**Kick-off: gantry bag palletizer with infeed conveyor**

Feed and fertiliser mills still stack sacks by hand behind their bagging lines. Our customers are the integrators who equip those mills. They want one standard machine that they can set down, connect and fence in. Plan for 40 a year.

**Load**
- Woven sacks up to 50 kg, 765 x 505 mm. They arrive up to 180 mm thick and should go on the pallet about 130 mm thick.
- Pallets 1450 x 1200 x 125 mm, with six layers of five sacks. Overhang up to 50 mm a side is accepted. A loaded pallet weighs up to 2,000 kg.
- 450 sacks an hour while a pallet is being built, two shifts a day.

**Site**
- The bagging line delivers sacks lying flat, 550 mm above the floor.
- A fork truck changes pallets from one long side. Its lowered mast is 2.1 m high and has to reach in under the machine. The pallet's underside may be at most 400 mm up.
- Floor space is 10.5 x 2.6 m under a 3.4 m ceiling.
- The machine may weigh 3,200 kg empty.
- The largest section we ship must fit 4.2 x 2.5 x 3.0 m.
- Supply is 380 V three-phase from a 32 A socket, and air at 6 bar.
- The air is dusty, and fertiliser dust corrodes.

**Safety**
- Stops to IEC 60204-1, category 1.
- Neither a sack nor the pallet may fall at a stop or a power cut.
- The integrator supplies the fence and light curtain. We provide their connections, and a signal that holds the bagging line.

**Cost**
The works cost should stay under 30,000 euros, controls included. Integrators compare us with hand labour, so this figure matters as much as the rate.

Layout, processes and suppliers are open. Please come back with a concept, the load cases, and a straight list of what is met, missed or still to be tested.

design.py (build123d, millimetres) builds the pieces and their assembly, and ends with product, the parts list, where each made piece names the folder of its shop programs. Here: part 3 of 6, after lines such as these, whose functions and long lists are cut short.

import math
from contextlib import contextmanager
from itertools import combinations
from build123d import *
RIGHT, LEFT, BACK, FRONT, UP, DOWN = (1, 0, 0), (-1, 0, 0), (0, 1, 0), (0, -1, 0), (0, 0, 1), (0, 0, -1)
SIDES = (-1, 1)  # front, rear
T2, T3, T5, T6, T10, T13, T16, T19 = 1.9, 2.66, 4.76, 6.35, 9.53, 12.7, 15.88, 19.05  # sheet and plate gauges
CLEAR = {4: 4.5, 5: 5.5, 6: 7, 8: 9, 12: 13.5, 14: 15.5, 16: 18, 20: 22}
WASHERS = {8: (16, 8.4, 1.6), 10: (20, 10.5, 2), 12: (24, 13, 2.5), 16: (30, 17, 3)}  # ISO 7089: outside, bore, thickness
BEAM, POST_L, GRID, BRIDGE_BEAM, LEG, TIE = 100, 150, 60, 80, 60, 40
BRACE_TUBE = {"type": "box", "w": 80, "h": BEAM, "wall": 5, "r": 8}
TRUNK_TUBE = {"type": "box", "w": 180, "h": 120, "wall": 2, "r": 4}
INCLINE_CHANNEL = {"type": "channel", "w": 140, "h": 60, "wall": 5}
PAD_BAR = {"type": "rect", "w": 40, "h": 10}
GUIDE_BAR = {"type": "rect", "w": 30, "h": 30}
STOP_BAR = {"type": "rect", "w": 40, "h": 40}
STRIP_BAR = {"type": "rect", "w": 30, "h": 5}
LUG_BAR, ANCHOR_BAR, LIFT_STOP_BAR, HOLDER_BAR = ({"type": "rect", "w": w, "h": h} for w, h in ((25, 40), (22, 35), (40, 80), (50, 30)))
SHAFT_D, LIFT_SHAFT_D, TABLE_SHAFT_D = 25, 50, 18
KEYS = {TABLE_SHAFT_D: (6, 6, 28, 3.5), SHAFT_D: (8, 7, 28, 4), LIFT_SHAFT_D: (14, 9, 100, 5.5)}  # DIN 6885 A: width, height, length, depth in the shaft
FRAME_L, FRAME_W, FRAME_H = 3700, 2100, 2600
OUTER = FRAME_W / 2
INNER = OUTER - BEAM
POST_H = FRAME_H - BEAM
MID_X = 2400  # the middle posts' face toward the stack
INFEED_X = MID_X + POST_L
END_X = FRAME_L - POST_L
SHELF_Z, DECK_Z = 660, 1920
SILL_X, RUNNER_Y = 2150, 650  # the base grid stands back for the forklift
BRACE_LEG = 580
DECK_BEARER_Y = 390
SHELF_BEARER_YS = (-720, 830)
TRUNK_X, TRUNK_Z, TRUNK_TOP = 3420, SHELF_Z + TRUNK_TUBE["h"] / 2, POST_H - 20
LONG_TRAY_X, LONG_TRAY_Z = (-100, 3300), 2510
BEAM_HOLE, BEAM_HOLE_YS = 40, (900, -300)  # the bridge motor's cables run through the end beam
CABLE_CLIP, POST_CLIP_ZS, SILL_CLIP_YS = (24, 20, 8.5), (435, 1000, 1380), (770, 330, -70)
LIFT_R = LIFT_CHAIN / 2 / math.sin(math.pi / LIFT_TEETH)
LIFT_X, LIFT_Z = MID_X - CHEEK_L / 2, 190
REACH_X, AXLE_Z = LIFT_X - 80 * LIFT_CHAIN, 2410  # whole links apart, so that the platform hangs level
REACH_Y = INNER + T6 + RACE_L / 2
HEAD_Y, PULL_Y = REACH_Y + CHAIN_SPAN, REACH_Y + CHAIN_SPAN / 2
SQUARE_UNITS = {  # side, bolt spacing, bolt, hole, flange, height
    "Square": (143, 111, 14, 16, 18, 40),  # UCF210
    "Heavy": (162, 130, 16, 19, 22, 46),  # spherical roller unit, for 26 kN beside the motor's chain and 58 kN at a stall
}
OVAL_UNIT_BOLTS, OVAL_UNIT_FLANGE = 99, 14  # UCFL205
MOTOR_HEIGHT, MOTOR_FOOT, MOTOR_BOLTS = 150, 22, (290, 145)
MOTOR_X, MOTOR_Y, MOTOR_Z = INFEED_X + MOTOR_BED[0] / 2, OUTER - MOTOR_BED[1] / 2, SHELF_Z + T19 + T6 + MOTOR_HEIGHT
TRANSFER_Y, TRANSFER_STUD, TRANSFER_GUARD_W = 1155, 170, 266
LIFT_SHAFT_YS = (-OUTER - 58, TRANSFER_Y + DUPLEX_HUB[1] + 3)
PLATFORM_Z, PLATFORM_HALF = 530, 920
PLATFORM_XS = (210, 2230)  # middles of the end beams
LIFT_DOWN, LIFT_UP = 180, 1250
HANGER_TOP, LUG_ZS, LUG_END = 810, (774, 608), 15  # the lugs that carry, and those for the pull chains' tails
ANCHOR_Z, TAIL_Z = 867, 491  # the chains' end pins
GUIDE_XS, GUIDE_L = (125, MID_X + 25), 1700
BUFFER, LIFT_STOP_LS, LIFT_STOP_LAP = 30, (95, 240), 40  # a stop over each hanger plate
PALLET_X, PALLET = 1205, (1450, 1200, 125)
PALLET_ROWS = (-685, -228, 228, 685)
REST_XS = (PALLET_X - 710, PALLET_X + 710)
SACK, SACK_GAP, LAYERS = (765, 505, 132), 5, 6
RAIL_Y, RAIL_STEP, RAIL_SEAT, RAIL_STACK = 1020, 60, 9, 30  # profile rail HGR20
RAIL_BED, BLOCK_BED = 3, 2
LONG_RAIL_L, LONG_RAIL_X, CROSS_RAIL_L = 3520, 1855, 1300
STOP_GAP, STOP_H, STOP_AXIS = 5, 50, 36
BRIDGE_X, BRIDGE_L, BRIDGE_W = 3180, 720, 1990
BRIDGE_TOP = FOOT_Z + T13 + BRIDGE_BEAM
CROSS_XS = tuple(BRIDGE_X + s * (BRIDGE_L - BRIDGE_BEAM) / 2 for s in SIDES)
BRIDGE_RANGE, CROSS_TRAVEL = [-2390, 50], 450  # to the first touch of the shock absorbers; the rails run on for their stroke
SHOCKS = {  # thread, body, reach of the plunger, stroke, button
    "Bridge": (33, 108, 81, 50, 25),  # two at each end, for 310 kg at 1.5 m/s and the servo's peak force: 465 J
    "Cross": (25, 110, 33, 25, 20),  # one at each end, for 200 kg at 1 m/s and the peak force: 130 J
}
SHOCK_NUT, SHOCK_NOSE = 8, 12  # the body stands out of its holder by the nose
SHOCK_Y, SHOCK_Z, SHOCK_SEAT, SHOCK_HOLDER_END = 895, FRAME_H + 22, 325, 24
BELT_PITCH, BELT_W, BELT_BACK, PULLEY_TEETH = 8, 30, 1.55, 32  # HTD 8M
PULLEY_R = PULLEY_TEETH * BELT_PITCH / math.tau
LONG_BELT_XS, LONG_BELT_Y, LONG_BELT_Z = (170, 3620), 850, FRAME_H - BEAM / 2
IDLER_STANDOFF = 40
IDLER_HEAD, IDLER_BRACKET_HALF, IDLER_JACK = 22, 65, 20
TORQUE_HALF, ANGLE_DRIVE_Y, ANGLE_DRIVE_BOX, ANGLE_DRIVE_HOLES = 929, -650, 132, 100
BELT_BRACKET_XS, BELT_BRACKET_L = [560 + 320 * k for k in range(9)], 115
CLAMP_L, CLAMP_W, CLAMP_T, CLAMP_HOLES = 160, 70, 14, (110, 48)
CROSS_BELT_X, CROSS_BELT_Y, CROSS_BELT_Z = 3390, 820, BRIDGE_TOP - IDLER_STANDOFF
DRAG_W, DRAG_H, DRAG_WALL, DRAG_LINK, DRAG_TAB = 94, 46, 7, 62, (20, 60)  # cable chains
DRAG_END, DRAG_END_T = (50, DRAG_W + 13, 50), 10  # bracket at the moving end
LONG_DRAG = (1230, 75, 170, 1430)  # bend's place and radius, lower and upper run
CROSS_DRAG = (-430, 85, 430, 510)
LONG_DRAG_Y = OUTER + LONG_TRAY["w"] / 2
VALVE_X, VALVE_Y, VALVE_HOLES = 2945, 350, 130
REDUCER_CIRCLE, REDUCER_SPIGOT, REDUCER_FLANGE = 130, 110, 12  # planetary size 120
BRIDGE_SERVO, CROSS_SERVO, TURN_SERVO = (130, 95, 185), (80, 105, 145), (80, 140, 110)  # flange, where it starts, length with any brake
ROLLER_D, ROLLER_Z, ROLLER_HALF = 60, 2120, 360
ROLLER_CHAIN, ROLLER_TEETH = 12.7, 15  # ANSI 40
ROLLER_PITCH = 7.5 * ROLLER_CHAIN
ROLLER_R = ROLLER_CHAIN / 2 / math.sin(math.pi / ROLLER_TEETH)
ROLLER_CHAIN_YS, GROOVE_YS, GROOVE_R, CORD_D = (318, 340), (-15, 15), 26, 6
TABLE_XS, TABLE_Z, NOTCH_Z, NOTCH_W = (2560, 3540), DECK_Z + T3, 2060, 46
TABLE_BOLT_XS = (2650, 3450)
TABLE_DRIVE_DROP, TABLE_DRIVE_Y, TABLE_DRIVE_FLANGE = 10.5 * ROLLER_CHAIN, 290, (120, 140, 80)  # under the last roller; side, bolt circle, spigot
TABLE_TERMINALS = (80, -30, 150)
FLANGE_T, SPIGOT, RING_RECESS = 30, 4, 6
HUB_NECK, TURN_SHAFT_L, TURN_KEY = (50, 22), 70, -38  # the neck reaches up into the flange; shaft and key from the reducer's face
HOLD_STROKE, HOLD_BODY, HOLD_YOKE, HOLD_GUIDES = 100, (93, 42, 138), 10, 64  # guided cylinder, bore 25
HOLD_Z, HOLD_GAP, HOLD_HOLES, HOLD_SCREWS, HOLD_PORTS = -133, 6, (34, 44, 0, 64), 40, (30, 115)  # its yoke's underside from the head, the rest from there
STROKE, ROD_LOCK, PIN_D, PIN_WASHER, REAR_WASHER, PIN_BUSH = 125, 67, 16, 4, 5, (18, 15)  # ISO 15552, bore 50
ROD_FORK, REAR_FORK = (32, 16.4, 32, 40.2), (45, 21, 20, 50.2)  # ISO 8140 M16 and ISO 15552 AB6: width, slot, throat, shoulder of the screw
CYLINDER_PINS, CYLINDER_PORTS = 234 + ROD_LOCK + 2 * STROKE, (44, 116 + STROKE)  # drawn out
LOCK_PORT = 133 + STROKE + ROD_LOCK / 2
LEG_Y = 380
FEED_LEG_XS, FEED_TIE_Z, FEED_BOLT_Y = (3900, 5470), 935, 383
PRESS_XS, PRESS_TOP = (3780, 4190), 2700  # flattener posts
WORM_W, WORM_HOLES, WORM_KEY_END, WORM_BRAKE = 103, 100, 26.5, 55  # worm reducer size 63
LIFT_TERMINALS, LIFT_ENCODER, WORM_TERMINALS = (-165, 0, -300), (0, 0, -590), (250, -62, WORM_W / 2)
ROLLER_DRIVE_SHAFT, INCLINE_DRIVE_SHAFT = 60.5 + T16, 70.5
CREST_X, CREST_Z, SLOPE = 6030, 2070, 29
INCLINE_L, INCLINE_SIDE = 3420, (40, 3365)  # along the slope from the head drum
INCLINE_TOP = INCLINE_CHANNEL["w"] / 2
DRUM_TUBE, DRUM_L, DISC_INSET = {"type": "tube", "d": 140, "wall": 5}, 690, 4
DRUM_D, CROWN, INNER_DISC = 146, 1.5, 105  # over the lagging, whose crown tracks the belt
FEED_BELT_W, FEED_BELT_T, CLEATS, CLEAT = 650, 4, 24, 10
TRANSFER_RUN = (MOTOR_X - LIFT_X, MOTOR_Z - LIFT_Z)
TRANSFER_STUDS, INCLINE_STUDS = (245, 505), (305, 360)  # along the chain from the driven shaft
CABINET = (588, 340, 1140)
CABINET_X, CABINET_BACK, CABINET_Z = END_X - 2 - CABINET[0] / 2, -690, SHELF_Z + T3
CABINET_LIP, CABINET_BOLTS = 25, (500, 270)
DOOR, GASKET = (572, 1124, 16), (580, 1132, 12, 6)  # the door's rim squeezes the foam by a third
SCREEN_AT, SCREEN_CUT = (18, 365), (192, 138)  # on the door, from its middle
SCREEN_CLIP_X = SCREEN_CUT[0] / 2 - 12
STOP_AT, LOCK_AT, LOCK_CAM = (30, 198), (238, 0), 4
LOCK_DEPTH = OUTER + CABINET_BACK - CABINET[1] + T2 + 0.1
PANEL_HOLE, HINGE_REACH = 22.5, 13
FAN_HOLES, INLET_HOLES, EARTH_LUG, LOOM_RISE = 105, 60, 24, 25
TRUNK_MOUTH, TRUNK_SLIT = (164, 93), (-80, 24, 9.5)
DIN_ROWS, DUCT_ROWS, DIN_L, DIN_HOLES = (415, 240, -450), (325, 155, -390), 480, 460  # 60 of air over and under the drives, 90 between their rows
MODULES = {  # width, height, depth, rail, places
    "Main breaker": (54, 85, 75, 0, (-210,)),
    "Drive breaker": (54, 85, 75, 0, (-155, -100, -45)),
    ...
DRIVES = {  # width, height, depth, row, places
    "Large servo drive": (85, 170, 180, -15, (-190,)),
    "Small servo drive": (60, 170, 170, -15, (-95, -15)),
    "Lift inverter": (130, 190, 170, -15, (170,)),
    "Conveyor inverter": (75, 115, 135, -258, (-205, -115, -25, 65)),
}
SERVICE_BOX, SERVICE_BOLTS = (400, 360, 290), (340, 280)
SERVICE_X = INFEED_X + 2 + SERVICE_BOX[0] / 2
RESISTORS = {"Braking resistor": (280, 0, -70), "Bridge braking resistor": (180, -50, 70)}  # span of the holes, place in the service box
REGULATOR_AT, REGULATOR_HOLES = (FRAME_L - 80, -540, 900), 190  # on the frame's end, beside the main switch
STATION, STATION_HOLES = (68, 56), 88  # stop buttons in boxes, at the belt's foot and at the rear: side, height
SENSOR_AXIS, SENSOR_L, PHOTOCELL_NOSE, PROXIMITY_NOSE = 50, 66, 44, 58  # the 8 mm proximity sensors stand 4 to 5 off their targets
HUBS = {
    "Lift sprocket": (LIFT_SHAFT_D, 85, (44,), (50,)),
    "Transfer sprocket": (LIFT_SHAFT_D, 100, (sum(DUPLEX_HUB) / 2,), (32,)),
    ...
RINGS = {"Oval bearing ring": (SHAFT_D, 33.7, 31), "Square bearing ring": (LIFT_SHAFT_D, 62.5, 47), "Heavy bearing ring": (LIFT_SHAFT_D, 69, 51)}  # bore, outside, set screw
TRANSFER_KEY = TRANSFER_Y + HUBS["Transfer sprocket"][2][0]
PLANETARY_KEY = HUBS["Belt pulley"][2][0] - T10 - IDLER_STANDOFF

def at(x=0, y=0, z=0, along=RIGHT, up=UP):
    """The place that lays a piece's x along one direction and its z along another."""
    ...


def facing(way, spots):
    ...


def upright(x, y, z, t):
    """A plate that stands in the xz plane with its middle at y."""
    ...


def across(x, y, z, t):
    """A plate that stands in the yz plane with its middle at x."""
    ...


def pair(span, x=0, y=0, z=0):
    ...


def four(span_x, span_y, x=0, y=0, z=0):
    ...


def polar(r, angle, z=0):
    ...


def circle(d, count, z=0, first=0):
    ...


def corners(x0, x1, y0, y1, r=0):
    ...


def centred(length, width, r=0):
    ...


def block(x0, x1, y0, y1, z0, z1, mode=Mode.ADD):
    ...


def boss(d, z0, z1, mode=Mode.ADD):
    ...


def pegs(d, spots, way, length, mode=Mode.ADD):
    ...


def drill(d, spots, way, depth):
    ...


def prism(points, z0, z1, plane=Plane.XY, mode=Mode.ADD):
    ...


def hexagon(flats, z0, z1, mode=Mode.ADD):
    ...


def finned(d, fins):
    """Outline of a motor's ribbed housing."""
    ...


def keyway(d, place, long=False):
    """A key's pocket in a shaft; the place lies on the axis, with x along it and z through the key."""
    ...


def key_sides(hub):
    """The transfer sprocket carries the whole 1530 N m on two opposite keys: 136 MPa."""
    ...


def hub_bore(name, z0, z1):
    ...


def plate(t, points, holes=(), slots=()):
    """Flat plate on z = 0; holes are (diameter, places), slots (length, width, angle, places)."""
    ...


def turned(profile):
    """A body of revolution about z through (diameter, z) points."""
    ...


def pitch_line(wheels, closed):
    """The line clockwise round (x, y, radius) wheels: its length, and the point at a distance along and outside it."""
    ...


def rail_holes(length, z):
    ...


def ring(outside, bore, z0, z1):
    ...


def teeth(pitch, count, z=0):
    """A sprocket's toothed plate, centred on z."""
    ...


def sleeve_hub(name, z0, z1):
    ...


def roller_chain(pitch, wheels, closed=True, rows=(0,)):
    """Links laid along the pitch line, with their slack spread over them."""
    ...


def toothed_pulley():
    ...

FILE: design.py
def make_belt_pulley():
    with BuildPart() as pulley:
        toothed_pulley()
        boss(HUBS["Belt pulley"][1], 0, 35)
        hub_bore("Belt pulley", -20, 35)
    return pulley.part


def make_idler_pulley():
    with BuildPart() as pulley:
        toothed_pulley()
        boss(32.1, -20, 20, Mode.SUBTRACT)
    return pulley.part


def make_idler_sleeve():
    return ring(32, 16.5, -IDLER_STANDOFF, IDLER_HEAD)


def timing_belt(x0, x1):
    """An open belt round pulleys at x0 and x1; its ends meet in the clamp over x = 0."""
    length, point = pitch_line([(BELT_PITCH, PULLEY_R, 0), (x1, 0, PULLEY_R), (x0, 0, PULLEY_R), (-BELT_PITCH, PULLEY_R, 0)], False)
    count = round(length / BELT_PITCH)
    inside = [point(k * length / count + s, depth) for k in range(count) for s, depth in ((1.1, -0.7), (2.7, -3.85), (5.3, -3.85), (6.9, -0.7))]
    with BuildSketch() as back:
        with Locations(((x0 + x1) / 2, 0)):
            SlotCenterToCenter(x1 - x0, 2 * (PULLEY_R + BELT_BACK))
    return Solid.extrude(Face(back.wire(), [Wire.make_polygon(inside)]), (0, 0, BELT_W))


def make_bridge_belt():
    return timing_belt(*(x - BRIDGE_X for x in LONG_BELT_XS))


def make_cross_belt():
    return timing_belt(-CROSS_BELT_Y, CROSS_BELT_Y)


def make_belt_clamp():
    with BuildPart() as clamp:
        block(-CLAMP_L / 2, CLAMP_L / 2, -CLAMP_W / 2, CLAMP_W / 2, -CLAMP_T, 0)
        block(-CLAMP_L / 2, CLAMP_L / 2, -BELT_W / 2 - 0.5, BELT_W / 2 + 0.5, -2.25, 0, Mode.SUBTRACT)
        with Locations((0, 0, -2.7)):
            with GridLocations(BELT_PITCH, 1, CLAMP_L // BELT_PITCH, 1):
                Box(5.9, BELT_W + 1, 5.4, mode=Mode.SUBTRACT)
        drill(8, four(*CLAMP_HOLES), DOWN, CLAMP_T)
    return clamp.part


def make_roller_axle():
    with BuildPart() as axle:
        boss(15, -ROLLER_HALF, ROLLER_HALF)
        for s in SIDES:
            drill(8, [(0, 0, s * ROLLER_HALF)], (0, 0, -s), 20)
    return axle.part


def conveyor_roller(grooves, sprockets):
    half = ROLLER_HALF - 5
    end = ROLLER_CHAIN_YS[0] - 13 if sprockets else half
    with BuildPart() as roller:
        add(turned([(15.1, -half), (ROLLER_D - 4, -half), (ROLLER_D, 2 - half), (ROLLER_D, end - 2), (ROLLER_D - 4, end), (15.1, end),
                    (15.1, end - 20), (42, end - 20), (42, 20 - half), (15.1, 20 - half)]))
        for z in GROOVE_YS * grooves:
            add(ring(ROLLER_D + 2, 2 * GROOVE_R - CORD_D, z - 4, z + 4), mode=Mode.SUBTRACT)
        if sprockets:
            boss(44, end, half)
            for z in ROLLER_CHAIN_YS:
                teeth(ROLLER_CHAIN, ROLLER_TEETH, z)
            boss(15.1, end, half, Mode.SUBTRACT)
    return roller.part


def make_table_roller():
    return conveyor_roller(True, False)


def make_link_roller():
    return conveyor_roller(True, True)


def make_feed_roller():
    return conveyor_roller(False, True)


def round_belt(span):
    """Drawn in place, stretched by an eighth."""
    with BuildPart() as belt:
        pegs(CORD_D, [(0, s * GROOVE_R, 0) for s in SIDES], RIGHT, span)
        for x, s in ((0, 1), (span, -1)):
            with BuildSketch(Plane.YZ.offset(x)):
                with Locations((s * GROOVE_R, 0)):
                    Circle(CORD_D / 2)
            revolve(axis=Axis((x, 0, 0), UP), revolution_arc=180)
    return belt.part


def make_table_belt():
    return round_belt(ROLLER_PITCH)


def make_table_chain():
    return roller_chain(ROLLER_CHAIN, [(0, 0, ROLLER_R), (0, -TABLE_DRIVE_DROP, ROLLER_R)])


def make_drum_lagging():
    half = [(DRUM_TUBE["d"] + 0.1, DRUM_L / 2), (DRUM_D - CROWN, DRUM_L / 2), (DRUM_D, DRUM_L / 4)]
    return turned(half + [(d, -z) for d, z in half[::-1]])


def make_incline_belt():
    length, point = pitch_line([(x, 0, DRUM_D / 2 + FEED_BELT_T) for x in (0, INCLINE_L)], True)
    with BuildPart() as belt:
        with BuildSketch():
            with Locations((INCLINE_L / 2, 0)):
                SlotCenterToCenter(INCLINE_L, DRUM_D + 2 * FEED_BELT_T)
                SlotCenterToCenter(INCLINE_L, DRUM_D, mode=Mode.SUBTRACT)
            with Locations(*[point(35 + k * length / CLEATS, CLEAT / 2 - 1) for k in range(CLEATS)]):
                Rectangle(CLEAT, CLEAT + 2)
        extrude(amount=FEED_BELT_W / 2, both=True)
    return belt.part


def cable_carrier(layout):
    """Lies on z = 0 with its bend at x = 0."""
    _, r, lower, upper = layout
    middle = r + DRAG_H / 2
    length, point = pitch_line([(lower, middle - r, 0), (0, middle, r), (upper, middle + r, 0)], False)
    stations = [(k + 0.4) * DRAG_LINK for k in range(int(length / DRAG_LINK))]
    with BuildPart() as chain:
        for half, width, mode in ((DRAG_H / 2, DRAG_W, Mode.ADD), (DRAG_H / 2 - 5, DRAG_W - 2 * DRAG_WALL, Mode.SUBTRACT)):
            with BuildSketch(Plane.XZ):
                with BuildLine():
                    for radius in (r + half, r - half):
                        ThreePointArc((0, middle - radius), (-radius, middle), (0, middle + radius))
                    for end, s in ((lower, -1), (upper, 1)):
                        Polyline(*[(x, middle + s * (r + h)) for x, h in ((0, half), (end, half), (end, -half), (0, -half))])
                make_face()
            extrude(amount=width / 2, both=True, mode=mode)
        with BuildSketch(Plane.XZ):  # gaps between the cross bars
            with Locations(*[at(*point(s), along=point(s + 1) - point(s)) for s in stations]):
                Rectangle(0.4 * DRAG_LINK, DRAG_H + 10)
        extrude(amount=DRAG_W / 2 - DRAG_WALL, both=True, mode=Mode.SUBTRACT)
        drill(14, [(point(s).X, -DRAG_W / 2, point(s).Y) for s in stations], BACK, DRAG_W)  # the links' pivots
        block(lower, lower + 2 * DRAG_TAB[0], -DRAG_W / 2, DRAG_W / 2, 0, 5)
        drill(CLEAR[6], [(lower + DRAG_TAB[0], s * DRAG_TAB[1] / 2, 0) for s in SIDES], UP, 5)
    return chain.part


def make_carrier_end_bracket():
    """Straddles the cable chain's last link. The two pins that snap into that link are left out"""
    length, width, height = DRAG_END
    with BuildPart() as bracket:
        block(-length / 2, length / 2, -width / 2, width / 2, -height, 0)
        block(-length / 2, length / 2, -DRAG_W / 2 - 0.5, DRAG_W / 2 + 0.5, -height, -DRAG_END_T, Mode.SUBTRACT)
        drill(6, [(0, s * DRAG_TAB[1] / 2, 0) for s in SIDES], DOWN, DRAG_END_T)
    return bracket.part


def make_long_cable_carrier():
    return cable_carrier(LONG_DRAG)


def make_cross_cable_carrier():
    return cable_carrier(CROSS_DRAG)


# ================================================================ bought: motors and cylinders
def servo_plugs(motor):
    """Where the power and the encoder cable end."""
    size, start, length = motor
    return [(size / 2 + 22, 0, start + length + rise) for rise in (-15, 20)]


def servo(motor):
    size, start, length = motor
    with BuildPart() as case:
        prism(centred(size, size, size / 6), start, start + length)
        boss(0.85 * size, start + length, start + length + 40)  # encoder
        pegs(20, servo_plugs(motor), LEFT, 40)
    return case.part


def planetary_case(motor):
    with BuildPart() as case:
        add(plate(REDUCER_FLANGE, centred(115, 115, 10), [(CLEAR[8], circle(REDUCER_CIRCLE, 4, first=45))]))
        boss(REDUCER_SPIGOT - 0.04, -SPIGOT, motor[1])
        add(servo(motor))
        boss(35.1, -SPIGOT, 30, Mode.SUBTRACT)
        boss(60.1, 19.9, 30, Mode.SUBTRACT)
    return case.part


def make_cross_gearmotor_case():
    return planetary_case(CROSS_SERVO)


def make_turn_gearmotor_case():
    return planetary_case(TURN_SERVO)


def output_shaft(d, z0, z1, journal, key, long=False):
    with BuildPart() as shaft:
        boss(d, z0, z1)
        boss(d + 10, *journal)
        keyway(d, at(z=key, along=UP, up=RIGHT), long)
    return shaft.part


def planetary_output(length, key, long=False):
    with BuildPart() as output:
        add(output_shaft(SHAFT_D, -length, 0, (-SPIGOT, 20), key, long))
        boss(60, 20, 29.9)  # planet carrier
    return output.part


def make_cross_gearmotor_output():
    return planetary_output(60, PLANETARY_KEY)


def make_turn_gearmotor_output():
    return planetary_output(TURN_SHAFT_L, TURN_KEY, long=True)


def make_bridge_gearmotor_case():
    half = ANGLE_DRIVE_BOX / 2
    with BuildPart() as case:
        prism(centred(ANGLE_DRIVE_BOX, ANGLE_DRIVE_BOX, 6), 0, ANGLE_DRIVE_BOX)
        pegs(96, [(0, 0, half)], RIGHT, BRIDGE_SERVO[1])
        add(at(0, 0, half, DOWN, RIGHT) * servo(BRIDGE_SERVO))
        boss(40.1, 0, ANGLE_DRIVE_BOX, Mode.SUBTRACT)
        drill(8, four(ANGLE_DRIVE_HOLES, ANGLE_DRIVE_HOLES), UP, 14)
    return case.part


def make_bridge_gearmotor_output():
    return sleeve_hub("Bridge gearmotor output", 1, ANGLE_DRIVE_BOX + 16)


def make_lift_gearmotor_case():
    with BuildPart() as case:
        add(turned([(0, 140), (130, 140), (190, -95), (230, -95), (230, -170), (170, -170), (170, -430), (195, -430), (195, -545), (165, -565), (60, -565), (60, -590), (0, -590)]))
        prism(finned(205, 24), -425, -185)
        block(-70, 70, -MOTOR_HEIGHT, 0, -80, 80)
        block(-165, 165, -MOTOR_HEIGHT, MOTOR_FOOT - MOTOR_HEIGHT, -95, 95)
        block(LIFT_TERMINALS[0], -60, -55, 55, LIFT_TERMINALS[2] - 55, LIFT_TERMINALS[2] + 55)
        pegs(16, [(0, 80, -400)], BACK, 38)
        with Locations((0, 134, -400)):
            Torus(19, 5)  # lifting eye
        drill(CLEAR[16], [(x, -MOTOR_HEIGHT, z) for x, z, _ in four(*MOTOR_BOLTS)], BACK, MOTOR_FOOT)
        boss(LIFT_SHAFT_D + 10.1, 60, 140, Mode.SUBTRACT)
    return case.part

def make_lift_gearmotor_output():
    return output_shaft(LIFT_SHAFT_D, 140, LIFT_SHAFT_YS[1] - MOTOR_Y, (60.1, 150), TRANSFER_KEY - MOTOR_Y)


def make_worm_gearmotor_case(brake=0):
    with BuildPart() as motor:
        add(turned([(0, 60), (90, 60), (90, 120), (160, 120), (160, 132), (130, 132), (130, 310), (156, 310), (156, 370 + brake), (130, 388 + brake), (0, 388 + brake)]))
        prism(finned(158, 20), 140, 305)
    with BuildPart() as case:
        add(plate(WORM_W, corners(-72, 72, -72, 102, 14)))
        add(at(0, 63, WORM_W / 2, BACK, RIGHT) * motor.part)
        x, y, z = WORM_TERMINALS
        block(x - 42, x + 42, y, 15, z - 42, z + 42)
        drill(CLEAR[8], four(WORM_HOLES, WORM_HOLES), UP, WORM_W)
        boss(40.1, 0, WORM_W, Mode.SUBTRACT)
    return case.part


def worm_output(length):
    with BuildPart() as shaft:
        add(output_shaft(SHAFT_D, -length, 1, (1, WORM_W), WORM_KEY_END - length))
        boss(40, 1, WORM_W)
    return shaft.part


def make_roller_gearmotor_output():
    return worm_output(ROLLER_DRIVE_SHAFT)


def make_incline_gearmotor_output():
    return worm_output(INCLINE_DRIVE_SHAFT)


def make_flattener_gearmotor_output():
    return sleeve_hub("Flattener gearmotor output", 0, WORM_W + 16)


def make_table_gearmotor_case():
    side, bolts, spigot = TABLE_DRIVE_FLANGE
    x, y, z = TABLE_TERMINALS
    with BuildPart() as case:
        add(plate(REDUCER_FLANGE, centred(side, side, 10), [(CLEAR[8], circle(bolts, 4, first=45))]))
        add(turned([(0, -SPIGOT), (spigot, -SPIGOT), (spigot, 1), (108, 1), (108, 90), (90, 90), (90, 210), (116, 210), (116, 255), (100, 265), (0, 265)]))
        prism(finned(116, 16), 95, 205)
        block(40, x + 12, y, -y, z - 30, z + 30)
        boss(TABLE_SHAFT_D + 10.1, -SPIGOT, 40, Mode.SUBTRACT)
    return case.part


def make_table_gearmotor_output():
    key = TABLE_DRIVE_Y - ROLLER_CHAIN_YS[0] - HUBS["Table sprocket"][2][0]
    return output_shaft(TABLE_SHAFT_D, key - 20, 0, (-SPIGOT, 39.9), key)


def clevis(x0, x1, pin, fork):
    width, slot, throat, _ = fork
    block(x0, x1, -width / 2, width / 2, -16, 16)
    block(pin - throat, pin + throat, -slot / 2, slot / 2, -16, 16, Mode.SUBTRACT)
    drill(PIN_D, [(pin, -width / 2, 0)], BACK, width)


def make_cylinder_barrel():
    """Its origin is the rear pivot."""
    with BuildPart() as barrel:
        clevis(-16, 28, 0, REAR_FORK)
        prism(centred(60, 60, 14), 60, 100 + STROKE, Plane.YZ)
        for x in (27, 100 + STROKE):
            prism(centred(65, 65, 6), x, x + 33, Plane.YZ)
        pegs(16, [(x, 30, 0) for x in CYLINDER_PORTS], BACK, 25)  # flow controls
        prism(centred(60, 60, 6), 133 + STROKE, 133 + STROKE + ROD_LOCK, Plane.YZ)  # a spring locks the rod when the air is off
        pegs(10, [(LOCK_PORT, 30, 0)], BACK, 15)
        drill(50, [(60, 0, 0)], RIGHT, STROKE + 40)
        drill(20.1, [(100 + STROKE, 0, 0)], RIGHT, 33 + ROD_LOCK)
    return barrel.part


def make_cylinder_rod():
    with BuildPart() as rod:
        clevis(CYLINDER_PINS - 64, CYLINDER_PINS + 19, CYLINDER_PINS, ROD_FORK)
        pegs(49.9, [(60 + STROKE, 0, 0)], RIGHT, 40)
        pegs(20, [(100 + STROKE, 0, 0)], RIGHT, CYLINDER_PINS - 160 - STROKE)
    return rod.part


def make_hold_down_cylinder():
    """Stands over its yoke, whose underside is z = 0."""
    width, thickness, length = HOLD_BODY
    with BuildPart() as body:
        prism(centred(width, thickness, 3), HOLD_YOKE + HOLD_GAP, HOLD_YOKE + HOLD_GAP + length)
        pegs(10, [(width / 2, 0, z) for z in HOLD_PORTS], RIGHT, 15)
        drill(16.1, pair(HOLD_GUIDES), UP, 2 * length)
        boss(12.1, 0, 30, Mode.SUBTRACT)
        boss(25, 30, 42 + HOLD_STROKE, Mode.SUBTRACT)
        drill(CLEAR[5], [(x, -thickness / 2, z) for x, z, _ in four(*HOLD_HOLES)], BACK, thickness)
    return body.part


def make_hold_down_rod():
    with BuildPart() as rod:
        add(plate(HOLD_YOKE, centred(HOLD_BODY[0] - 2, HOLD_BODY[1] - 4, 3), [(6, pair(HOLD_SCREWS))]))
        pegs(16, pair(HOLD_GUIDES), UP, 77 + HOLD_STROKE)
        boss(12, 0, 30 + HOLD_STROKE)
        boss(24.9, 30 + HOLD_STROKE, 42 + HOLD_STROKE)
    return rod.part


def footed(length, width, height, holes, d):
    """A bought box on a thin foot with two screw holes."""
    with BuildPart() as unit:
        add(plate(3, centred(holes + 16, width, 3), [(CLEAR[d], pair(holes))]))
        prism(centred(length, width - 2, 3), 3, height)
    return unit.part


def make_valve_bank():
    with BuildPart() as bank:
        add(footed(100, 92, 60, VALVE_HOLES, 6))
        block(-45, -19, -40, 40, 60, 80)  # check valves, which keep the hold-down pressed at a stop
        for x, z in ((-32, 80), (0, 60), (32, 60)):
            block(x - 13, x + 13, -75, 75, z, z + 35)  # valves, with a coil at each end
    return bank.part


def make_braking_resistor(name):
    span = RESISTORS[name][0]
    return footed(span - 30, 62, 100, span, 5)


def make_air_regulator():
    """Hangs on a wall with y up; the air runs along x."""
    with BuildPart() as unit:
        add(footed(165, 62, 66, REGULATOR_HOLES, 5))
        pegs(12, [(-82, 16, 35)], LEFT, 40)  # coupling plug for the works' air
        pegs(36, [(-55, 30, 35)], BACK, 25)  # lockable hand valve
        pegs(50, [(0, -30, 35)], FRONT, 100)  # filter bowl
        pegs(12, [(0, -130, 35)], FRONT, 15)  # drain
        pegs(40, [(0, 30, 35)], BACK, 55)  # knob
        boss(42, 66, 90)  # gauge
        block(40, 70, 30, 80, 18, 52)  # coil of the dump valve
    return unit.part


def make_stop_station():
    side, height = STATION
    with BuildPart() as box:
        add(footed(side, side + 2, height, STATION_HOLES, 5))
        boss(22, height - 14, height, Mode.SUBTRACT)
    return box.part


# ================================================================ bought: controls and load
def sensor(nose):
    with BuildPart() as barrel:
        boss(18, nose - SENSOR_L, nose)
        hexagon(24, T5, T5 + 4)
    return barrel.part


def make_photocell():
    return sensor(PHOTOCELL_NOSE)


def make_proximity_sensor():
    return sensor(PROXIMITY_NOSE)


def make_din_rail():
    """Top-hat rail EN 60715, 35 x 7.5."""
    half = [(13.5, 0), (13.5, 6.5), (17.5, 6.5), (17.5, 7.5), (12.5, 7.5), (12.5, 1)]
    with BuildPart() as rail:
        prism(half + [(-y, z) for y, z in half[::-1]], -DIN_L / 2, DIN_L / 2, Plane.YZ)
        drill(6.2, pair(DIN_HOLES), UP, 1)
    return rail.part


def make_wire_duct():
    with BuildPart() as duct:
        block(-DIN_L / 2, DIN_L / 2, -15, 15, 0, 50)
        block(-DIN_L / 2, DIN_L / 2, -13.5, 13.5, 1, 50, Mode.SUBTRACT)
        with Locations((0, 0, 32)):
            with GridLocations(20, 1, 23, 1):
                Box(6, 30, 36, mode=Mode.SUBTRACT)
        drill(6.2, pair(DIN_HOLES), UP, 1)
    return duct.part


def make_module(name):
    """Snaps onto the top-hat rail."""
    width, height, depth = MODULES[name][:3]
    with BuildPart() as module:
        block(-width / 2, width / 2, -height / 2, height / 2, 7.5, depth - 15)
        block(-width / 2, width / 2, -22, 22, 7.5, depth)
        for s in SIDES:
            prism([(s * y, z) for y, z in ((17.55, 7.5), (17.55, 6.45), (17, 6.45), (17.9, 4), (19, 4), (19, 7.5))], -width / 2, width / 2, Plane.YZ)
    return module.part


def make_drive(name):
    width, height, depth = DRIVES[name][:3]
    with BuildPart() as drive:
        add(footed(height - 2, width, depth, height + 16, 5), rotation=(0, 0, 90))
        block(8 - width / 2, width / 2 - 8, height / 2 - 45, height / 2 - 15, depth - 2, depth, Mode.SUBTRACT)  # display
        with Locations((0, 0, 18)):
            with GridLocations(9, 1, width // 9 - 1, 1):
                Box(5, height, 26, mode=Mode.SUBTRACT)  # heat sink
    return drive.part


def make_touch_panel():
    with BuildPart() as panel:
        prism(centred(204, 150, 5), 0, 6)
        prism(centred(SCREEN_CUT[0] - 1, SCREEN_CUT[1] - 1, 2), -32, 0)
        block(-78, 78, -46, 46, 4, 6, Mode.SUBTRACT)
        drill(4, pair(2 * SCREEN_CLIP_X, z=-32), UP, 8)
    return panel.part


def make_touch_panel_glass():
    return plate(1, centred(156, 92))


def make_touch_panel_clip():
    with BuildPart() as clip:
        prism([(-8, 0), (14, 0), (14, T2 - 32), (20, T2 - 32), (20, 3), (-8, 3)], -10, 10, Plane.XZ)
        boss(CLEAR[4], 0, 3, Mode.SUBTRACT)
    return clip.part


def make_emergency_stop():
    return turned([(0, -13), (22, -13), (22, 0), (29.5, 0), (29.5, 11), (20, 11), (20, 20), (40, 20), (40, 32), (30, 39), (0, 39)])


def make_push_button():
    return turned([(0, -13), (22, -13), (22, 0), (29.5, 0), (28, 11), (23, 11), (23, 13), (0, 13)])


def make_contact_block():
    with BuildPart() as contacts:
        prism(centred(30, 40, 3), 0, 45)
        boss(22, 0, 14, Mode.SUBTRACT)
    return contacts.part


def make_main_switch():
    with BuildPart() as switch:
        prism(centred(56, 56, 5), 0, 40)
        boss(22, 0, 14, Mode.SUBTRACT)
    return switch.part


def make_main_switch_knob():
    with BuildPart() as knob:
        boss(22, -13, 0)
        prism(centred(64, 64, 5), 0, 8)
        boss(44, 8, 18)
        prism(centred(54, 12, 4), 18, 34)
    return knob.part


def make_mains_inlet():
    with BuildPart() as inlet:
        add(plate(4, centred(75, 75, 6), [(CLEAR[4], four(INLET_HOLES, INLET_HOLES))]))
        add(turned([(0, -25), (50, -25), (50, 4), (70, 4), (70, 70), (64, 70), (64, 25), (0, 25)]))
        pegs(6, circle(30, 5, 25), UP, 40)
    return inlet.part


def make_cabinet_fan():
    with BuildPart() as fan:
        add(plate(25, centred(120, 120, 6), [(114, [(0, 0)]), (4, four(FAN_HOLES, FAN_HOLES))]))
        boss(44, 2, 23)
        with Locations(*[Rot(0, 0, k * 360 / 7) * Pos(38, 0, 12.5) * Rot(40, 0, 0) for k in range(7)]):
            Box(40, 24, 1.5)
    return fan.part


def make_vent_filter():
    with BuildPart() as cassette:
        add(plate(12, centred(120, 120, 6), [(4, four(FAN_HOLES, FAN_HOLES))], [(92, 8, 0, [(0, 11 * (k - 3.5)) for k in range(8)])]))  # the mat lies behind these bars
    return cassette.part


def make_door_gasket():
    width, height, band, t = GASKET
    with BuildPart() as gasket:
        prism(centred(width, height, 3), 0, t)
        prism(centred(width - 2 * band, height - 2 * band), 0, t, mode=Mode.SUBTRACT)
    return gasket.part


def make_trunk_seal():
    """Shuts the trunk's mouth round the cables."""
    left, right, width = TRUNK_SLIT
    return plate(10, centred(TRUNK_MOUTH[0] + 20, TRUNK_MOUTH[1] + 18, 3), slots=[(right - left, width, 0, [((left + right) / 2, 0)])])


def make_cable_gland():
    with BuildPart() as gland:
        add(turned([(0, -10), (25, -10), (25, 12), (30, 12), (30, 24), (22, 30), (0, 30)]))
        hexagon(30, 0, 7)
        boss(17, -10, 30, Mode.SUBTRACT)
    return gland.part


def make_earth_stud():
    return turned([(0, 0), (14, 0), (14, 2), (6, 2), (6, 16), (0, 16)])


def make_earth_lug():
    return plate(1, [(-6, -6, 5), (6, -6, 3), (12, -3), (EARTH_LUG, -3), (EARTH_LUG, 3), (12, 3), (6, 6, 3), (-6, 6, 5)], [(6.4, [(0, 0)])])


def make_cable_clamp():
    """Stands on z = 0; the loom runs along y."""
    with BuildPart() as clamp:
        prism(centred(40, 30, 3), 0, 3)
        block(-4, 4, -6, 6, 3, LOOM_RISE - 10)
        pegs(26, [(0, -6, LOOM_RISE)], BACK, 12)
        drill(20, [(0, -6, LOOM_RISE)], BACK, 12)
    return clamp.part


def make_grommet():
    return turned([(BEAM_HOLE - 8, -8), (BEAM_HOLE - 1, -8), (BEAM_HOLE + 0.04, -5), (BEAM_HOLE + 0.04, 0), (BEAM_HOLE + 8, 0), (BEAM_HOLE + 6, 3), (BEAM_HOLE - 8, 3)])


def make_trunk_grommet():
    """Covers the riser's sawn edge."""
    width, height, wall = (TRUNK_TUBE[size] for size in ("w", "h", "wall"))
    with BuildPart() as trim:
        prism(centred(width, height, 4), 0, 3)
        prism(centred(width - 2 * wall - 0.1, height - 2 * wall - 0.1, 2), -10, 0)
        prism(centred(width - 4 * wall, height - 4 * wall), -10, 3, mode=Mode.SUBTRACT)
    return trim.part


def make_cable_clip():
    width, length, height = CABLE_CLIP
    with BuildPart() as clip:
        prism(centred(width, length, 2), 0, 1.2)
        block(-width / 2, width / 2, -4, 4, 0, height)
        block(2 - width / 2, width / 2 - 2, -4, 4, 1.2, height - 1.5, Mode.SUBTRACT)
    return clip.part


def make_hinge_pin_half():
    with BuildPart() as half:
        add(turned([(0, -36), (12, -30), (12, 0), (6, 0), (6, 18), (0, 18)]))
        prism([(2, 1), (6, 1), (6, 28), (HINGE_REACH, 28), (HINGE_REACH, 60), (2, 40)], -29, -1)
    return half.part


def make_hinge_socket_half():
    with BuildPart() as half:
        add(turned([(0, 36), (12, 30), (12, 0), (0, 0)]))
        block(1, 45, 2, 6, 1, 29)
        boss(6.1, 0, 22, Mode.SUBTRACT)
    return half.part


def make_door_lock_case():
    with BuildPart() as case:
        prism(corners(-15, 15, -30, 110, 8), 0, 6)
        boss(22, -18, 0)
        boss(14.1, -18, 6, Mode.SUBTRACT)
    return case.part


def make_door_lock_handle():
    with BuildPart() as handle:
        boss(14, -LOCK_DEPTH, 8)
        prism(corners(-10, 10, -12, 90, 8), 6.1, 16)
        boss(6, -LOCK_DEPTH, 15 - LOCK_DEPTH, Mode.SUBTRACT)
    return handle.part


def make_lock_tongue():
    """Its ramps draw the door onto the gasket."""
    with BuildPart() as cam:
        prism([(-12, 0), (12, 0), (12, 1), (5, LOCK_CAM), (-5, LOCK_CAM), (-12, 1)], -11, 39, Plane.YZ)
        boss(CLEAR[6], 0, LOCK_CAM, Mode.SUBTRACT)
    return cam.part


def make_pallet():
    length, width, height = PALLET
    with BuildPart() as pallet:
        for y in (50 - width / 2, 0, width / 2 - 50):
            block(-length / 2, length / 2, y - 50, y + 50, 0, 16)
            block(-length / 2, length / 2, y - 50, y + 50, height - 32, height - 16)
            for x in PALLET_ROWS:
                block(x - 40, x + 40, y - 50, y + 50, 16, height - 32)
        with Locations((0, 0, height - 8)):
            with GridLocations((length - 110) / 10, 1, 11, 1):
                Box(110, width, 16)
    return pallet.part


def make_sack():
    length, width, height = SACK
    rows = [(0.30, 1, 1), (0.39, 0.995, 0.9), (0.45, 0.975, 0.66), (0.485, 0.94, 0.25)]  # along, wide, high
    with BuildPart() as sack:
        for along, wide, high in rows:
            with BuildSketch(Plane.YZ.offset(along * length)):
                RectangleRounded(wide * width, high * height, 0.46 * high * height)
        loft()
        with BuildSketch(Plane.YZ):
            RectangleRounded(width, height, 0.46 * height)
        extrude(amount=rows[0][0] * length)
        block(0, length / 2, -0.45 * width, 0.45 * width, -2, 2)  # sewn seam
        mirror(about=Plane.YZ)
    return sack.part


# ================================================================ places, in the order of assembly
PLACES, BODIES, WELDMENTS = {}, {"frame": []}, []
JOINS, JOINTS, STOPS, LOOPS, COUPLES, CABLES = [], [], [], [], [], []
BENCHES, RIDING, FITTED = [[]], ["frame"], []
LOCKED_M6, LONG_M6, SHORT_M8, LOCKED_M8 = (f"Screw {size}, thread lock" for size in ("M6x10", "M6x16", "M8x16", "M8x20"))


def place(piece, spots, bodies=None):
    """Lists copies of a piece at these places, each on its body, and gives their names."""
    names = []
    for k, spot in enumerate(spots):
        PLACES.setdefault(piece, []).append(spot)
        names.append(f"{piece}-{len(PLACES[piece])}")
        BODIES.setdefault(bodies[k] if bodies else RIDING[-1], []).append(names[-1])
    FITTED.extend(names)
    return names


def point_of(spot, point=(0, 0, 0)):
    return [round(v, 3) for v in (spot * Pos(*point)).position]


def way_of(spot, way=UP):
    return [round(v, 6) + 0.0 for v in (spot * Pos(*way)).position - spot.position]


def step(names, way, travel):
    """Without a travel, way is a path of straight moves from the place outward."""
    BENCHES[-1].append({"put": names, "from": list(way), "travel": travel} if travel else {"put": names, "path": way})


def fit(piece, spots, way=None, travel=150, moving=None, bodies=None, moves=None):
    """Puts copies on from one way, along their own z, or by moves in their own axes; a bought unit brings its moving part along."""
    names = place(piece, spots, None if moving else bodies)
    units = list(zip(names, place(moving, spots, bodies)) if moving else zip(names))
    ways = [tuple(tuple(way_of(spot, move)) for move in moves) if moves else tuple(way or way_of(spot)) for spot in spots]
    for each in dict.fromkeys(ways):
        step([name for unit, its in zip(units, ways) if its == each for name in unit], each, None if moves else travel)
    return units if moving else names


def screws(piece, frames, points, way=UP, travel=40):
    """The same pattern of screws in each frame; their heads face the given way."""
    return fit(piece, [frame * spot for frame in frames for spot in facing(way, points)], travel=travel)


def bolted(screw, nut, frames, points, grip):
    """Screws through a wall too thin for a thread, with nuts behind it."""
    screws(screw, frames, points)
    screws(nut, frames, [(x, y, z - grip) for x, y, z in points], DOWN, 20)


def bosses(seats, piece="Thread boss"):
    fit(piece, [seat * at(along=DOWN, up=RIGHT) for seat in seats], way_of(seats[0]))


def foot_bolts(seats, moves=((0, 0, 40),)):
    """M10 with washers, through holes that leave room for the weldment's scatter."""
    fit("Washer M10", seats, moves=moves)
    fit("Bolt M10x25", [seat * at(z=WASHERS[10][2]) for seat in seats], moves=moves)


def wind(piece, spots):
    """Laid round its wheels in place: a chain is closed by its links, a toothed belt by its clamp, other belts and lagging by a splice."""
    names = place(piece, spots, [RIDING[-1]] * len(spots))
    BENCHES[-1].extend({"put": [name], "in_place": "wound"} for name in names)
    return names


@contextmanager
def on(body):
    RIDING.append(body)
    yield
    RIDING.pop()


@contextmanager
def aside(name, way, travel=None):
    """What is fitted here is built on the bench and goes in as one."""
    BENCHES.append([])
    yield
    steps = BENCHES.pop()
    BENCHES[-1].append({"group": name, "steps": steps})
    step(["@" + name], way, travel)


@contextmanager
def welded():
    """What is fitted here is MAG welded wherever it touches."""
    first = len(FITTED)
    yield
    WELDMENTS.append(FITTED[first:])


def weld_on(base, names):
    WELDMENTS.append([base, *names])


def hinge(body, spot, parent=None, **more):
    JOINTS.append({"name": body, "type": "hinge", "on": parent or RIDING[-1], "moves": body, "at": point_of(spot), "axis": way_of(spot), **more})
    return body


def slide(body, spot, ends, stops, parent=None):
    hinge(body, spot, parent, type="slide", range=ends)
    STOPS.extend({"joint": body, "at": end, "between": list(between)} for end, between in zip(ends, stops))


def couple(follows, drive, between, belt, ratio=1):
    """Behind a slide the ratio is degrees per mm."""
    COUPLES.append({"follows": follows, "drive": drive, "between": between, "belt": belt, "ratio": ratio})


def keys(hub, spots):
    bore, _, places, _ = HUBS[hub]
    seats = [spot * at(s * (bore / 2 - KEYS[bore][3]), 0, z, UP, (s, 0, 0)) for spot in spots for z in places for s in key_sides(hub)]
    return fit(f"Key {KEYS[bore][0]}", seats, travel=20)


def set_screws(hub, spots):
    return screws("Set screw M8x8, thread lock", spots, [(0, HUBS[hub][0] / 2 + 8, z) for z in HUBS[hub][3]], BACK)


def keyed(hub, spots, way=None, travel=150):
    keys(hub, spots)
    names = fit(hub, spots, way, travel)
    set_screws(hub, spots)
    return names


def bearing_units(kind, spots, shaft, bolt="Bolt M14x30"):
    fit(f"{kind} bearing housing", spots, moving=f"{kind} bearing ring", bodies=[shaft] * len(spots))
    bore, _, z = RINGS[f"{kind} bearing ring"]
    with on(shaft):
        fit("Set screw M6x6, thread lock", [spot * shaft_at(0, bore / 2 + 6, z) for spot in spots], moves=[(0, 0, 25), (250, 0, 0)])
    bearing_bolts(kind, spots, bolt)


def bearing_bolts(kind, spots, bolt, travel=50):
    if kind == "Oval":
        screws(bolt, spots, pair(OVAL_UNIT_BOLTS, z=OVAL_UNIT_FLANGE), travel=travel)
    else:
        _, bolts, _, _, flange, _ = SQUARE_UNITS[kind]
        screws(bolt, spots, four(bolts, bolts, z=flange), travel=travel)


def pour(piece, spots):
    names = place(piece, spots)
    BENCHES[-1].extend({"put": [name], "in_place": "poured"} for name in names)
    return names


def rails(piece, length, pads, block_xs, body):
    """The blocks are pushed along for the screws that lie under them."""
    spots, holes, pushed = [pad * at(z=RAIL_BED) for pad in pads], rail_holes(length, RAIL_SEAT), {}
    JOINS.extend([name, f"{piece} pad-{k}", "glue"] for k, name in enumerate(pour(piece + " bedding", pads), 1))
    for spot in spots:
        blocks = place(piece + " block", [spot * at(x) for x in block_xs], [body] * 2)
        step(place(piece, [spot]) + blocks, UP, 150)
        pushed |= {name: way_of(spot, (-2 * RAIL_STEP, 0, 0)) for name in blocks}
    covered = [p for p in holes if any(abs(p[0] - x) < RAIL_STEP for x in block_xs)]
    screws("Screw M5x20, thread lock", spots, [p for p in holes if p not in covered])
    screws("Screw M5x20, thread lock", spots, covered)
    BENCHES[-1][-1]["aside"] = pushed


def shock_absorbers(kind, holders):
    """Each is held between two nuts; a holder's place is the middle of its hole, with z toward the stop."""
    half, names = HOLDER_BAR["h"] / 2, []
    for k, holder in enumerate(holders, 1):
        with aside(f"{kind.lower()} shock absorber {k}", way_of(holder), 130):
            names += fit(f"{kind} shock absorber", [holder * at(z=half + SHOCK_NOSE)])
            fit(f"{kind} shock nut", [holder * at(z=half)])
    screws(f"{kind} shock nut", holders, [(0, 0, -half)], DOWN, 90)
    return names


def idler(body, spot):
    fit("Idler sleeve", [spot], moving="Idler pulley", bodies=[hinge(body, spot)])
    screws("Bolt M16x90", [spot], [(0, 0, IDLER_HEAD)], travel=120)
    return f"Idler pulley-{len(PLACES['Idler pulley'])}"


def idler_nuts(spots, t):
    screws("Washer M16", spots, [(0, 0, -IDLER_STANDOFF - t)], DOWN, 25)
    fit("Nut M16, thread lock", [spot * at(z=-IDLER_STANDOFF - t - WASHERS[16][2], up=DOWN) for spot in spots], travel=25)


def drum(frame, tube, length, disc, insets=(DISC_INSET,)):
    """Tube and discs; the frame's z is the axis."""
    fit(tube, [frame * at(z=-length / 2, along=UP, up=RIGHT)])
    for inset in insets:
        for s in SIDES:
            fit(disc, [frame * at(z=s * (length / 2 - inset) - T6 / 2)], (0, s, 0), 400)


def shaft_at(x, y, z, side=1):
    """A hub on a cross shaft: z along the shaft, keyway up."""
    return at(x, y, z, UP, (0, side, 0))


INCLINE = Pos(CREST_X, 0, CREST_Z) * Rot(0, SLOPE, 0)
SENSOR_TABS = {
    "lift low": at(52, INNER, 214, FRONT, RIGHT),
    "lift high": at(52, INNER, 1660, FRONT, RIGHT),
    "lift final": at(52, -INNER, 1674, BACK, RIGHT),
    "overhang": at(MID_X + 17, INNER, 2030, FRONT, LEFT),
    "stack top": at(MID_X + 30, 85 - INNER, DECK_Z, UP, polar(1, 150)),
    "pallet": at(INFEED_X - BEAM / 2, 0, SHELF_Z, UP, LEFT),
    "bridge home": at(BRIDGE_X + SHOCK_SEAT - HOLDER_BAR["h"] / 2, INNER, 2535, FRONT, UP),  # both look up at a shock absorber's holder
    "bridge limit": at(466, INNER, 2535, FRONT, UP),
    "cross home": at(CROSS_XS[0] + BRIDGE_BEAM / 2, -610, BRIDGE_TOP - 17, RIGHT, UP),
    "cross limit": at(CROSS_XS[0] + BRIDGE_BEAM / 2, 880, BRIDGE_TOP - 17, RIGHT, UP),
    # It looks up between the rollers, out of the claws' reach; 700 after its front has passed here, the sack creeps up to the stop.
    "table": at(TABLE_XS[1] + SENSOR_AXIS / 2, -168, NOTCH_Z, LEFT),
    "flattener": at(PRESS_XS[0] + LEG / 2, LEG_Y + 22, 2205, RIGHT, FRONT),
    "belt foot": INCLINE * at(2250, 410, INCLINE_TOP, UP, FRONT),
}
BONDS = {  # earth studs outside the cabinet
    "frame": at(FRAME_L - BEAM / 2, -INNER, 400, UP, BACK),
    "roller conveyor": at(FEED_LEG_XS[0] - LEG / 2, LEG_Y, 1960, DOWN, LEFT),
    "incline": INCLINE * at(340, ROLLER_HALF + INCLINE_CHANNEL["wall"], 0, RIGHT, BACK),
}
PROXIMITY = ("lift low", "lift high", "lift final", "bridge home", "bridge limit", "cross home", "cross limit")


def tabs(*sensors):
    for name in sensors:
        fit("Sensor tab", [SENSOR_TABS[name]], way_of(SENSOR_TABS[name], RIGHT), 40)


def sensors(*names):
    for name in names:
        piece = "Final limit sensor" if name == "lift final" else "Proximity sensor" if name in PROXIMITY else "Photocell"
        fit(piece, [SENSOR_TABS[name] * at(SENSOR_AXIS)], travel=35)
        fit("Sensor nut", [SENSOR_TABS[name] * at(SENSOR_AXIS, up=DOWN)], travel=110)


def over_chain(x, y, z, run):
    return at(x, y, z, (run[0], 0, run[1]), FRONT)


# ---------------------------------------------------------------- frame
POST_Y = OUTER - BEAM / 2
TRANSFER_GUARD = over_chain(LIFT_X, OUTER + TRANSFER_STUD + T2, LIFT_Z, TRANSFER_RUN)
LONG_RAILS = [at(LONG_RAIL_X, s * RAIL_Y, FRAME_H + PAD_BAR["h"]) for s in SIDES]
STOP_REACH = STOP_GAP + BUFFER + STOP_BAR["h"] / 2
LONG_STOPS = [at(LONG_RAIL_X + e * (LONG_RAIL_L / 2 + STOP_REACH), s * RAIL_Y, FRAME_H, UP, (-e, 0, 0)) for s in SIDES for e in SIDES]
SHOCK_STOP_XS = [BRIDGE_X + end + e * (SHOCK_SEAT + SHOCK_NOSE + SHOCKS["Bridge"][2] + STOP_BAR["w"] / 2) for e, end in zip(SIDES, BRIDGE_RANGE)]
LIFT_STOP_Z = HANGER_TOP + LIFT_UP + LIFT_STOP_BAR["h"] / 2
TORQUE_PADS = [at(LONG_BELT_XS[0], s * INNER, LONG_BELT_Z, (s, 0, 0), (0, -s, 0)) for s in SIDES]
CABINET_FLOOR = at(CABINET_X, CABINET_BACK - CABINET[1] / 2, SHELF_Z)
SERVICE_FLOOR = at(SERVICE_X, SERVICE_BOX[1] / 2 - OUTER, SHELF_Z)
FRAME_SENSORS = ("lift low", "lift high", "lift final", "overhang", "stack top", "pallet", "bridge home", "bridge limit")
REGULATOR = at(*REGULATOR_AT, BACK, RIGHT)
STATIONS = {"rear": at(MID_X + POST_L / 2, OUTER, 1350, UP, BACK), "belt foot": INCLINE * at(2900, 412, INCLINE_TOP)}
with welded():
    fit("End sill", [at(POST_L / 2, -INNER, BEAM / 2, BACK, RIGHT)], UP)
    fit("Bay runner", [at(POST_L, y, BEAM / 2) for y in (-RUNNER_Y, 0, RUNNER_Y)], UP)
    fit("Bay tie", [at((POST_L + SILL_X) / 2, s * GRID / 2, BEAM / 2, (0, s, 0)) for s in SIDES], UP)
    fit("Bay sill", [at(SILL_X + GRID / 2, T19 - OUTER, BEAM / 2, BACK)], UP)
    fit("Infeed runner", [at(SILL_X + GRID, 0, BEAM / 2)], UP)
    for piece, hand in (("Lift post", 1), ("Mirrored lift post", -1)):
        fit(piece, [at(x + POST_L / 2, -hand * bay * POST_Y, 0, UP, (bay, 0, 0)) for x, bay in ((0, 1), (MID_X, -1))], UP)
    fit("Chain keeper", [upright(LIFT_X, s * PULL_Y, LIFT_Z, T6) for s in SIDES], UP)
    fit("End post", [at(END_X + POST_L / 2, s * POST_Y, 0, UP, RIGHT) for s in SIDES], UP)
    fit("Cross member", [at(FRAME_L - BEAM / 2, -INNER, z - BEAM / 2, BACK) for z in (BEAM, SHELF_Z, DECK_Z)], RIGHT)
    fit("Cross member", [at(x, -INNER, z - BEAM / 2, BACK) for x, z in ((INFEED_X - BEAM / 2, SHELF_Z), (MID_X + BEAM / 2, DECK_Z))], LEFT, 200)
    fit("Cabinet member", [at(INFEED_X, -POST_Y, SHELF_Z - BEAM / 2)], FRONT)
    for s, side, levels in zip(SIDES, ("Front", "Rear"), ((BEAM, DECK_Z), (BEAM, SHELF_Z, DECK_Z))):
        fit("Side member", [at(INFEED_X, s * POST_Y, z - BEAM / 2) for z in levels], (0, s, 0))
        fit(f"{side} bearing plate", [upright(LIFT_X, s * (OUTER - T19 / 2), LIFT_Z, T19)], (0, s, 0))
    fit("Floor lug", [at(x, s * 820, 0, LEFT) for x in (SILL_X, FRAME_L - BEAM) for s in SIDES])
    fit("Cabinet bearer", [at(INFEED_X, SHELF_BEARER_YS[0], SHELF_Z - BEAM / 2)])
    fit("Shelf bearer", [at(INFEED_X, SHELF_BEARER_YS[1], SHELF_Z - BEAM / 2)])
    fit("Motor bed", [at(MOTOR_X, MOTOR_Y, SHELF_Z)])
    fit("Deck bearer", [at(MID_X + BEAM, s * DECK_BEARER_Y, DECK_Z - BEAM / 2) for s in SIDES])
    bosses([at(x, s * DECK_BEARER_Y, DECK_Z) for x in TABLE_BOLT_XS for s in SIDES])
    bosses([floor * at(*p) for floor, bolts in ((CABINET_FLOOR, CABINET_BOLTS), (SERVICE_FLOOR, SERVICE_BOLTS)) for p in four(*bolts)])
    fit("Deck sheet", [at(MID_X, 0, DECK_Z)])
    fit("Top beam", [at(BEAM / 2, s * POST_Y, LONG_BELT_Z, RIGHT, (0, 0, -s)) for s in SIDES], UP)
    fit("Top end beam", [at(BEAM / 2, POST_Y, LONG_BELT_Z, FRONT)], UP)
    fit("Beam cap", [across(FRAME_L - T5 / 2, s * POST_Y, LONG_BELT_Z, T5) for s in SIDES])
    for s in SIDES:
        inward, brace = (0, -s, 0), BRACE_LEG - BRACE_TUBE["w"] / math.sqrt(2)
        fit("Brace", [at(BEAM / 2, s * INNER, POST_H - brace, (0, -s, 1), (-s, 0, 0))], LEFT)
        fit("Brace", [at(FRAME_L - BEAM / 2, s * INNER, DECK_Z + brace, (0, -s, -1), (s, 0, 0))], RIGHT)
        for piece, x in (("Reach cheek", REACH_X), ("Axle cheek", LIFT_X)):
            fit(piece, [upright(x, s * (INNER + T6 / 2), POST_H, T6)], DOWN)
        fit("Fascia", [upright(POST_L, s * (OUTER - T6 / 2), POST_H, T6)], (0, s, 0))
        fit("Guide bar", [at(x, s * (INNER - GUIDE_BAR["w"] / 2), BEAM, UP, RIGHT) for x in GUIDE_XS], inward)
        fit("Idler bracket", [at(LONG_BELT_XS[1], s * (LONG_BELT_Y + IDLER_STANDOFF), LONG_BELT_Z, (0, 0, s), (0, s, 0))], UP)
        fit("Strip bracket", [at(x, s * INNER, LONG_BELT_Z - 3, inward) for x in BELT_BRACKET_XS], UP)
        fit("Slide strip", [at(BELT_BRACKET_XS[0] - BEAM, s * LONG_BELT_Y, LONG_BELT_Z - 3 + (TIE + STRIP_BAR["h"]) / 2)])
    fit("Bearing pad", TORQUE_PADS, UP)
    fit("Torque bracket", [upright(LONG_BELT_XS[0], ANGLE_DRIVE_Y + T10 / 2, LONG_BELT_Z, T10)], UP)
    for piece, x, e in zip(("Reach stop", "Lift stop"), PLATFORM_XS, SIDES):
        for s in SIDES:
            fit(piece, [at(x + e * (BEAM / 2 - LIFT_STOP_LAP), s * (INNER - LIFT_STOP_BAR["w"] / 2), LIFT_STOP_Z, (e, 0, 0))], (0, -s, 0), 100)
    fit("Long rail pad", LONG_RAILS)
    fit("End stop", LONG_STOPS, UP)
    fit("Shock stop", [at(x, s * (SHOCK_Y - 18), FRAME_H + STOP_BAR["h"] / 2, (0, s, 0)) for s in SIDES for x in SHOCK_STOP_XS])
    fit("Level trunk", [at(TRUNK_X, CABINET_BACK + 1, TRUNK_Z, BACK)])
    fit("Riser trunk", [at(TRUNK_X, OUTER + TRUNK_TUBE["h"] / 2, TRUNK_Z, UP, FRONT)], BACK)
    fit("Transfer standoff", [TRANSFER_GUARD * at(x, 0, TRANSFER_STUD + T2, DOWN, RIGHT) for x in TRANSFER_STUDS], BACK)
    tabs(*FRAME_SENSORS)
    fit("Regulator bracket", [REGULATOR * at(z=-T6)])
    fit("Station pad", [STATIONS["rear"]])
    fit("Earth stud", [BONDS["frame"]])
weld_on("Top beam-2", fit("Long tray", [at(LONG_TRAY_X[0], LONG_DRAG_Y, LONG_TRAY_Z)], BACK))
weld_on("Lift post-2", fit("Transfer guard back", [TRANSFER_GUARD * at(z=TRANSFER_STUD + T2 - T3)], BACK, 250))
BUSHINGS = [at(0, BEAM_HOLE_YS[0], LONG_BELT_Z, UP, LEFT), at(BEAM / 2, BEAM_HOLE_YS[1], POST_H, up=DOWN)]
JOINS += [[name, "Top end beam-1", "press"] for name in fit("Grommet", BUSHINGS)]
JOINS.append([*fit("Trunk grommet", [at(TRUNK_X, OUTER + TRUNK_TUBE["h"] / 2, TRUNK_TOP)], travel=200), "Riser trunk-1", "glue"])
JOINS += [[name, "Mirrored lift post-1", "glue"] for name in fit("Cable clip", [at(20, INNER, z, RIGHT, FRONT) for z in POST_CLIP_ZS])]
JOINS += [[name, "End sill-1", "glue"] for name in fit("Cable clip", [at(POST_L / 2 + 6, y, BEAM) for y in SILL_CLIP_YS])]
sensors(*(name for name in FRAME_SENSORS if name != "bridge home"))
screws("Buffer", LONG_STOPS, [(STOP_AXIS, 0, STOP_BAR["h"] / 2)])

# ---------------------------------------------------------------- lift drive
with on(hinge("lift shaft", shaft_at(LIFT_X, 0, LIFT_Z))):
    with aside("lift shaft", [[0, 0, 200], [0, 2400, 0]]):
        fit("Front lift shaft", [at(LIFT_X, 0, LIFT_Z, FRONT)])
        coupling = shaft_at(LIFT_X, 0, LIFT_Z)
        key_seats = [coupling * at(LIFT_SHAFT_D / 2 - KEYS[LIFT_SHAFT_D][3], 0, z, UP, RIGHT) for z in HUBS["Lift coupling"][2]]
        fit("Key 14", key_seats[:1])
        fit("Lift coupling", [coupling])
        with aside("rear lift shaft", BACK, 150):
            fit("Rear lift shaft", [at(LIFT_X, 0, LIFT_Z, BACK)])
            fit("Key 14", key_seats[1:])
        set_screws("Lift coupling", [coupling])
        LIFT_SPROCKETS = [keyed("Lift sprocket", [shaft_at(LIFT_X, s * PULL_Y, LIFT_Z, -s)], (0, s, 0), 300)[0] for s in SIDES]
for s, kind, bolt in zip(SIDES, SQUARE_UNITS, ("Bolt M14x35", "Bolt M16x40")):
    bearing_units(kind, [at(LIFT_X, s * OUTER, LIFT_Z, (-s, 0, 0), (0, s, 0))], "lift shaft", bolt)
with on("lift shaft"):
    keyed("Transfer sprocket", [shaft_at(LIFT_X, TRANSFER_Y, LIFT_Z)])
LIFT_MOTOR = at(MOTOR_X, MOTOR_Y, MOTOR_Z, LEFT, BACK)
hinge("lift motor", LIFT_MOTOR)
fit("Motor shim", [at(MOTOR_X, MOTOR_Y + s * MOTOR_BOLTS[1] / 2, SHELF_Z + T19) for s in SIDES])
step(place("Lift gearmotor case", [LIFT_MOTOR]) + place("Lift gearmotor output", [shaft_at(MOTOR_X, MOTOR_Y, MOTOR_Z)], ["lift motor"]),
     [[0, 0, 3], [0, -180, 0], [390, 0, 0], [0, 1100, 0]], None)
screws("Bolt M16x45", [at(MOTOR_X, MOTOR_Y, SHELF_Z)], four(*MOTOR_BOLTS, z=T19 + T6 + MOTOR_FOOT), travel=60)
with on("lift motor"):
    keyed("Motor sprocket", [shaft_at(MOTOR_X, TRANSFER_Y, MOTOR_Z)])

# ---------------------------------------------------------------- platform
PLATFORM_MID = PLATFORM_Z - BEAM / 2
LUGS = {  # the chain's x and y, the heights of the lug and of the chain's pin
    "Reach lug": (REACH_X - LIFT_R, REACH_Y, LUG_ZS[0], ANCHOR_Z),
    "Anchor lug": (LIFT_X - LIFT_R, HEAD_Y, LUG_ZS[0], ANCHOR_Z),
    "Tail lug": (LIFT_X - LIFT_R, PULL_Y, LUG_ZS[1], TAIL_Z),
}
RESTS = [at(x, s * RUNNER_Y, PLATFORM_Z - BEAM - T16) for x in REST_XS for s in SIDES]
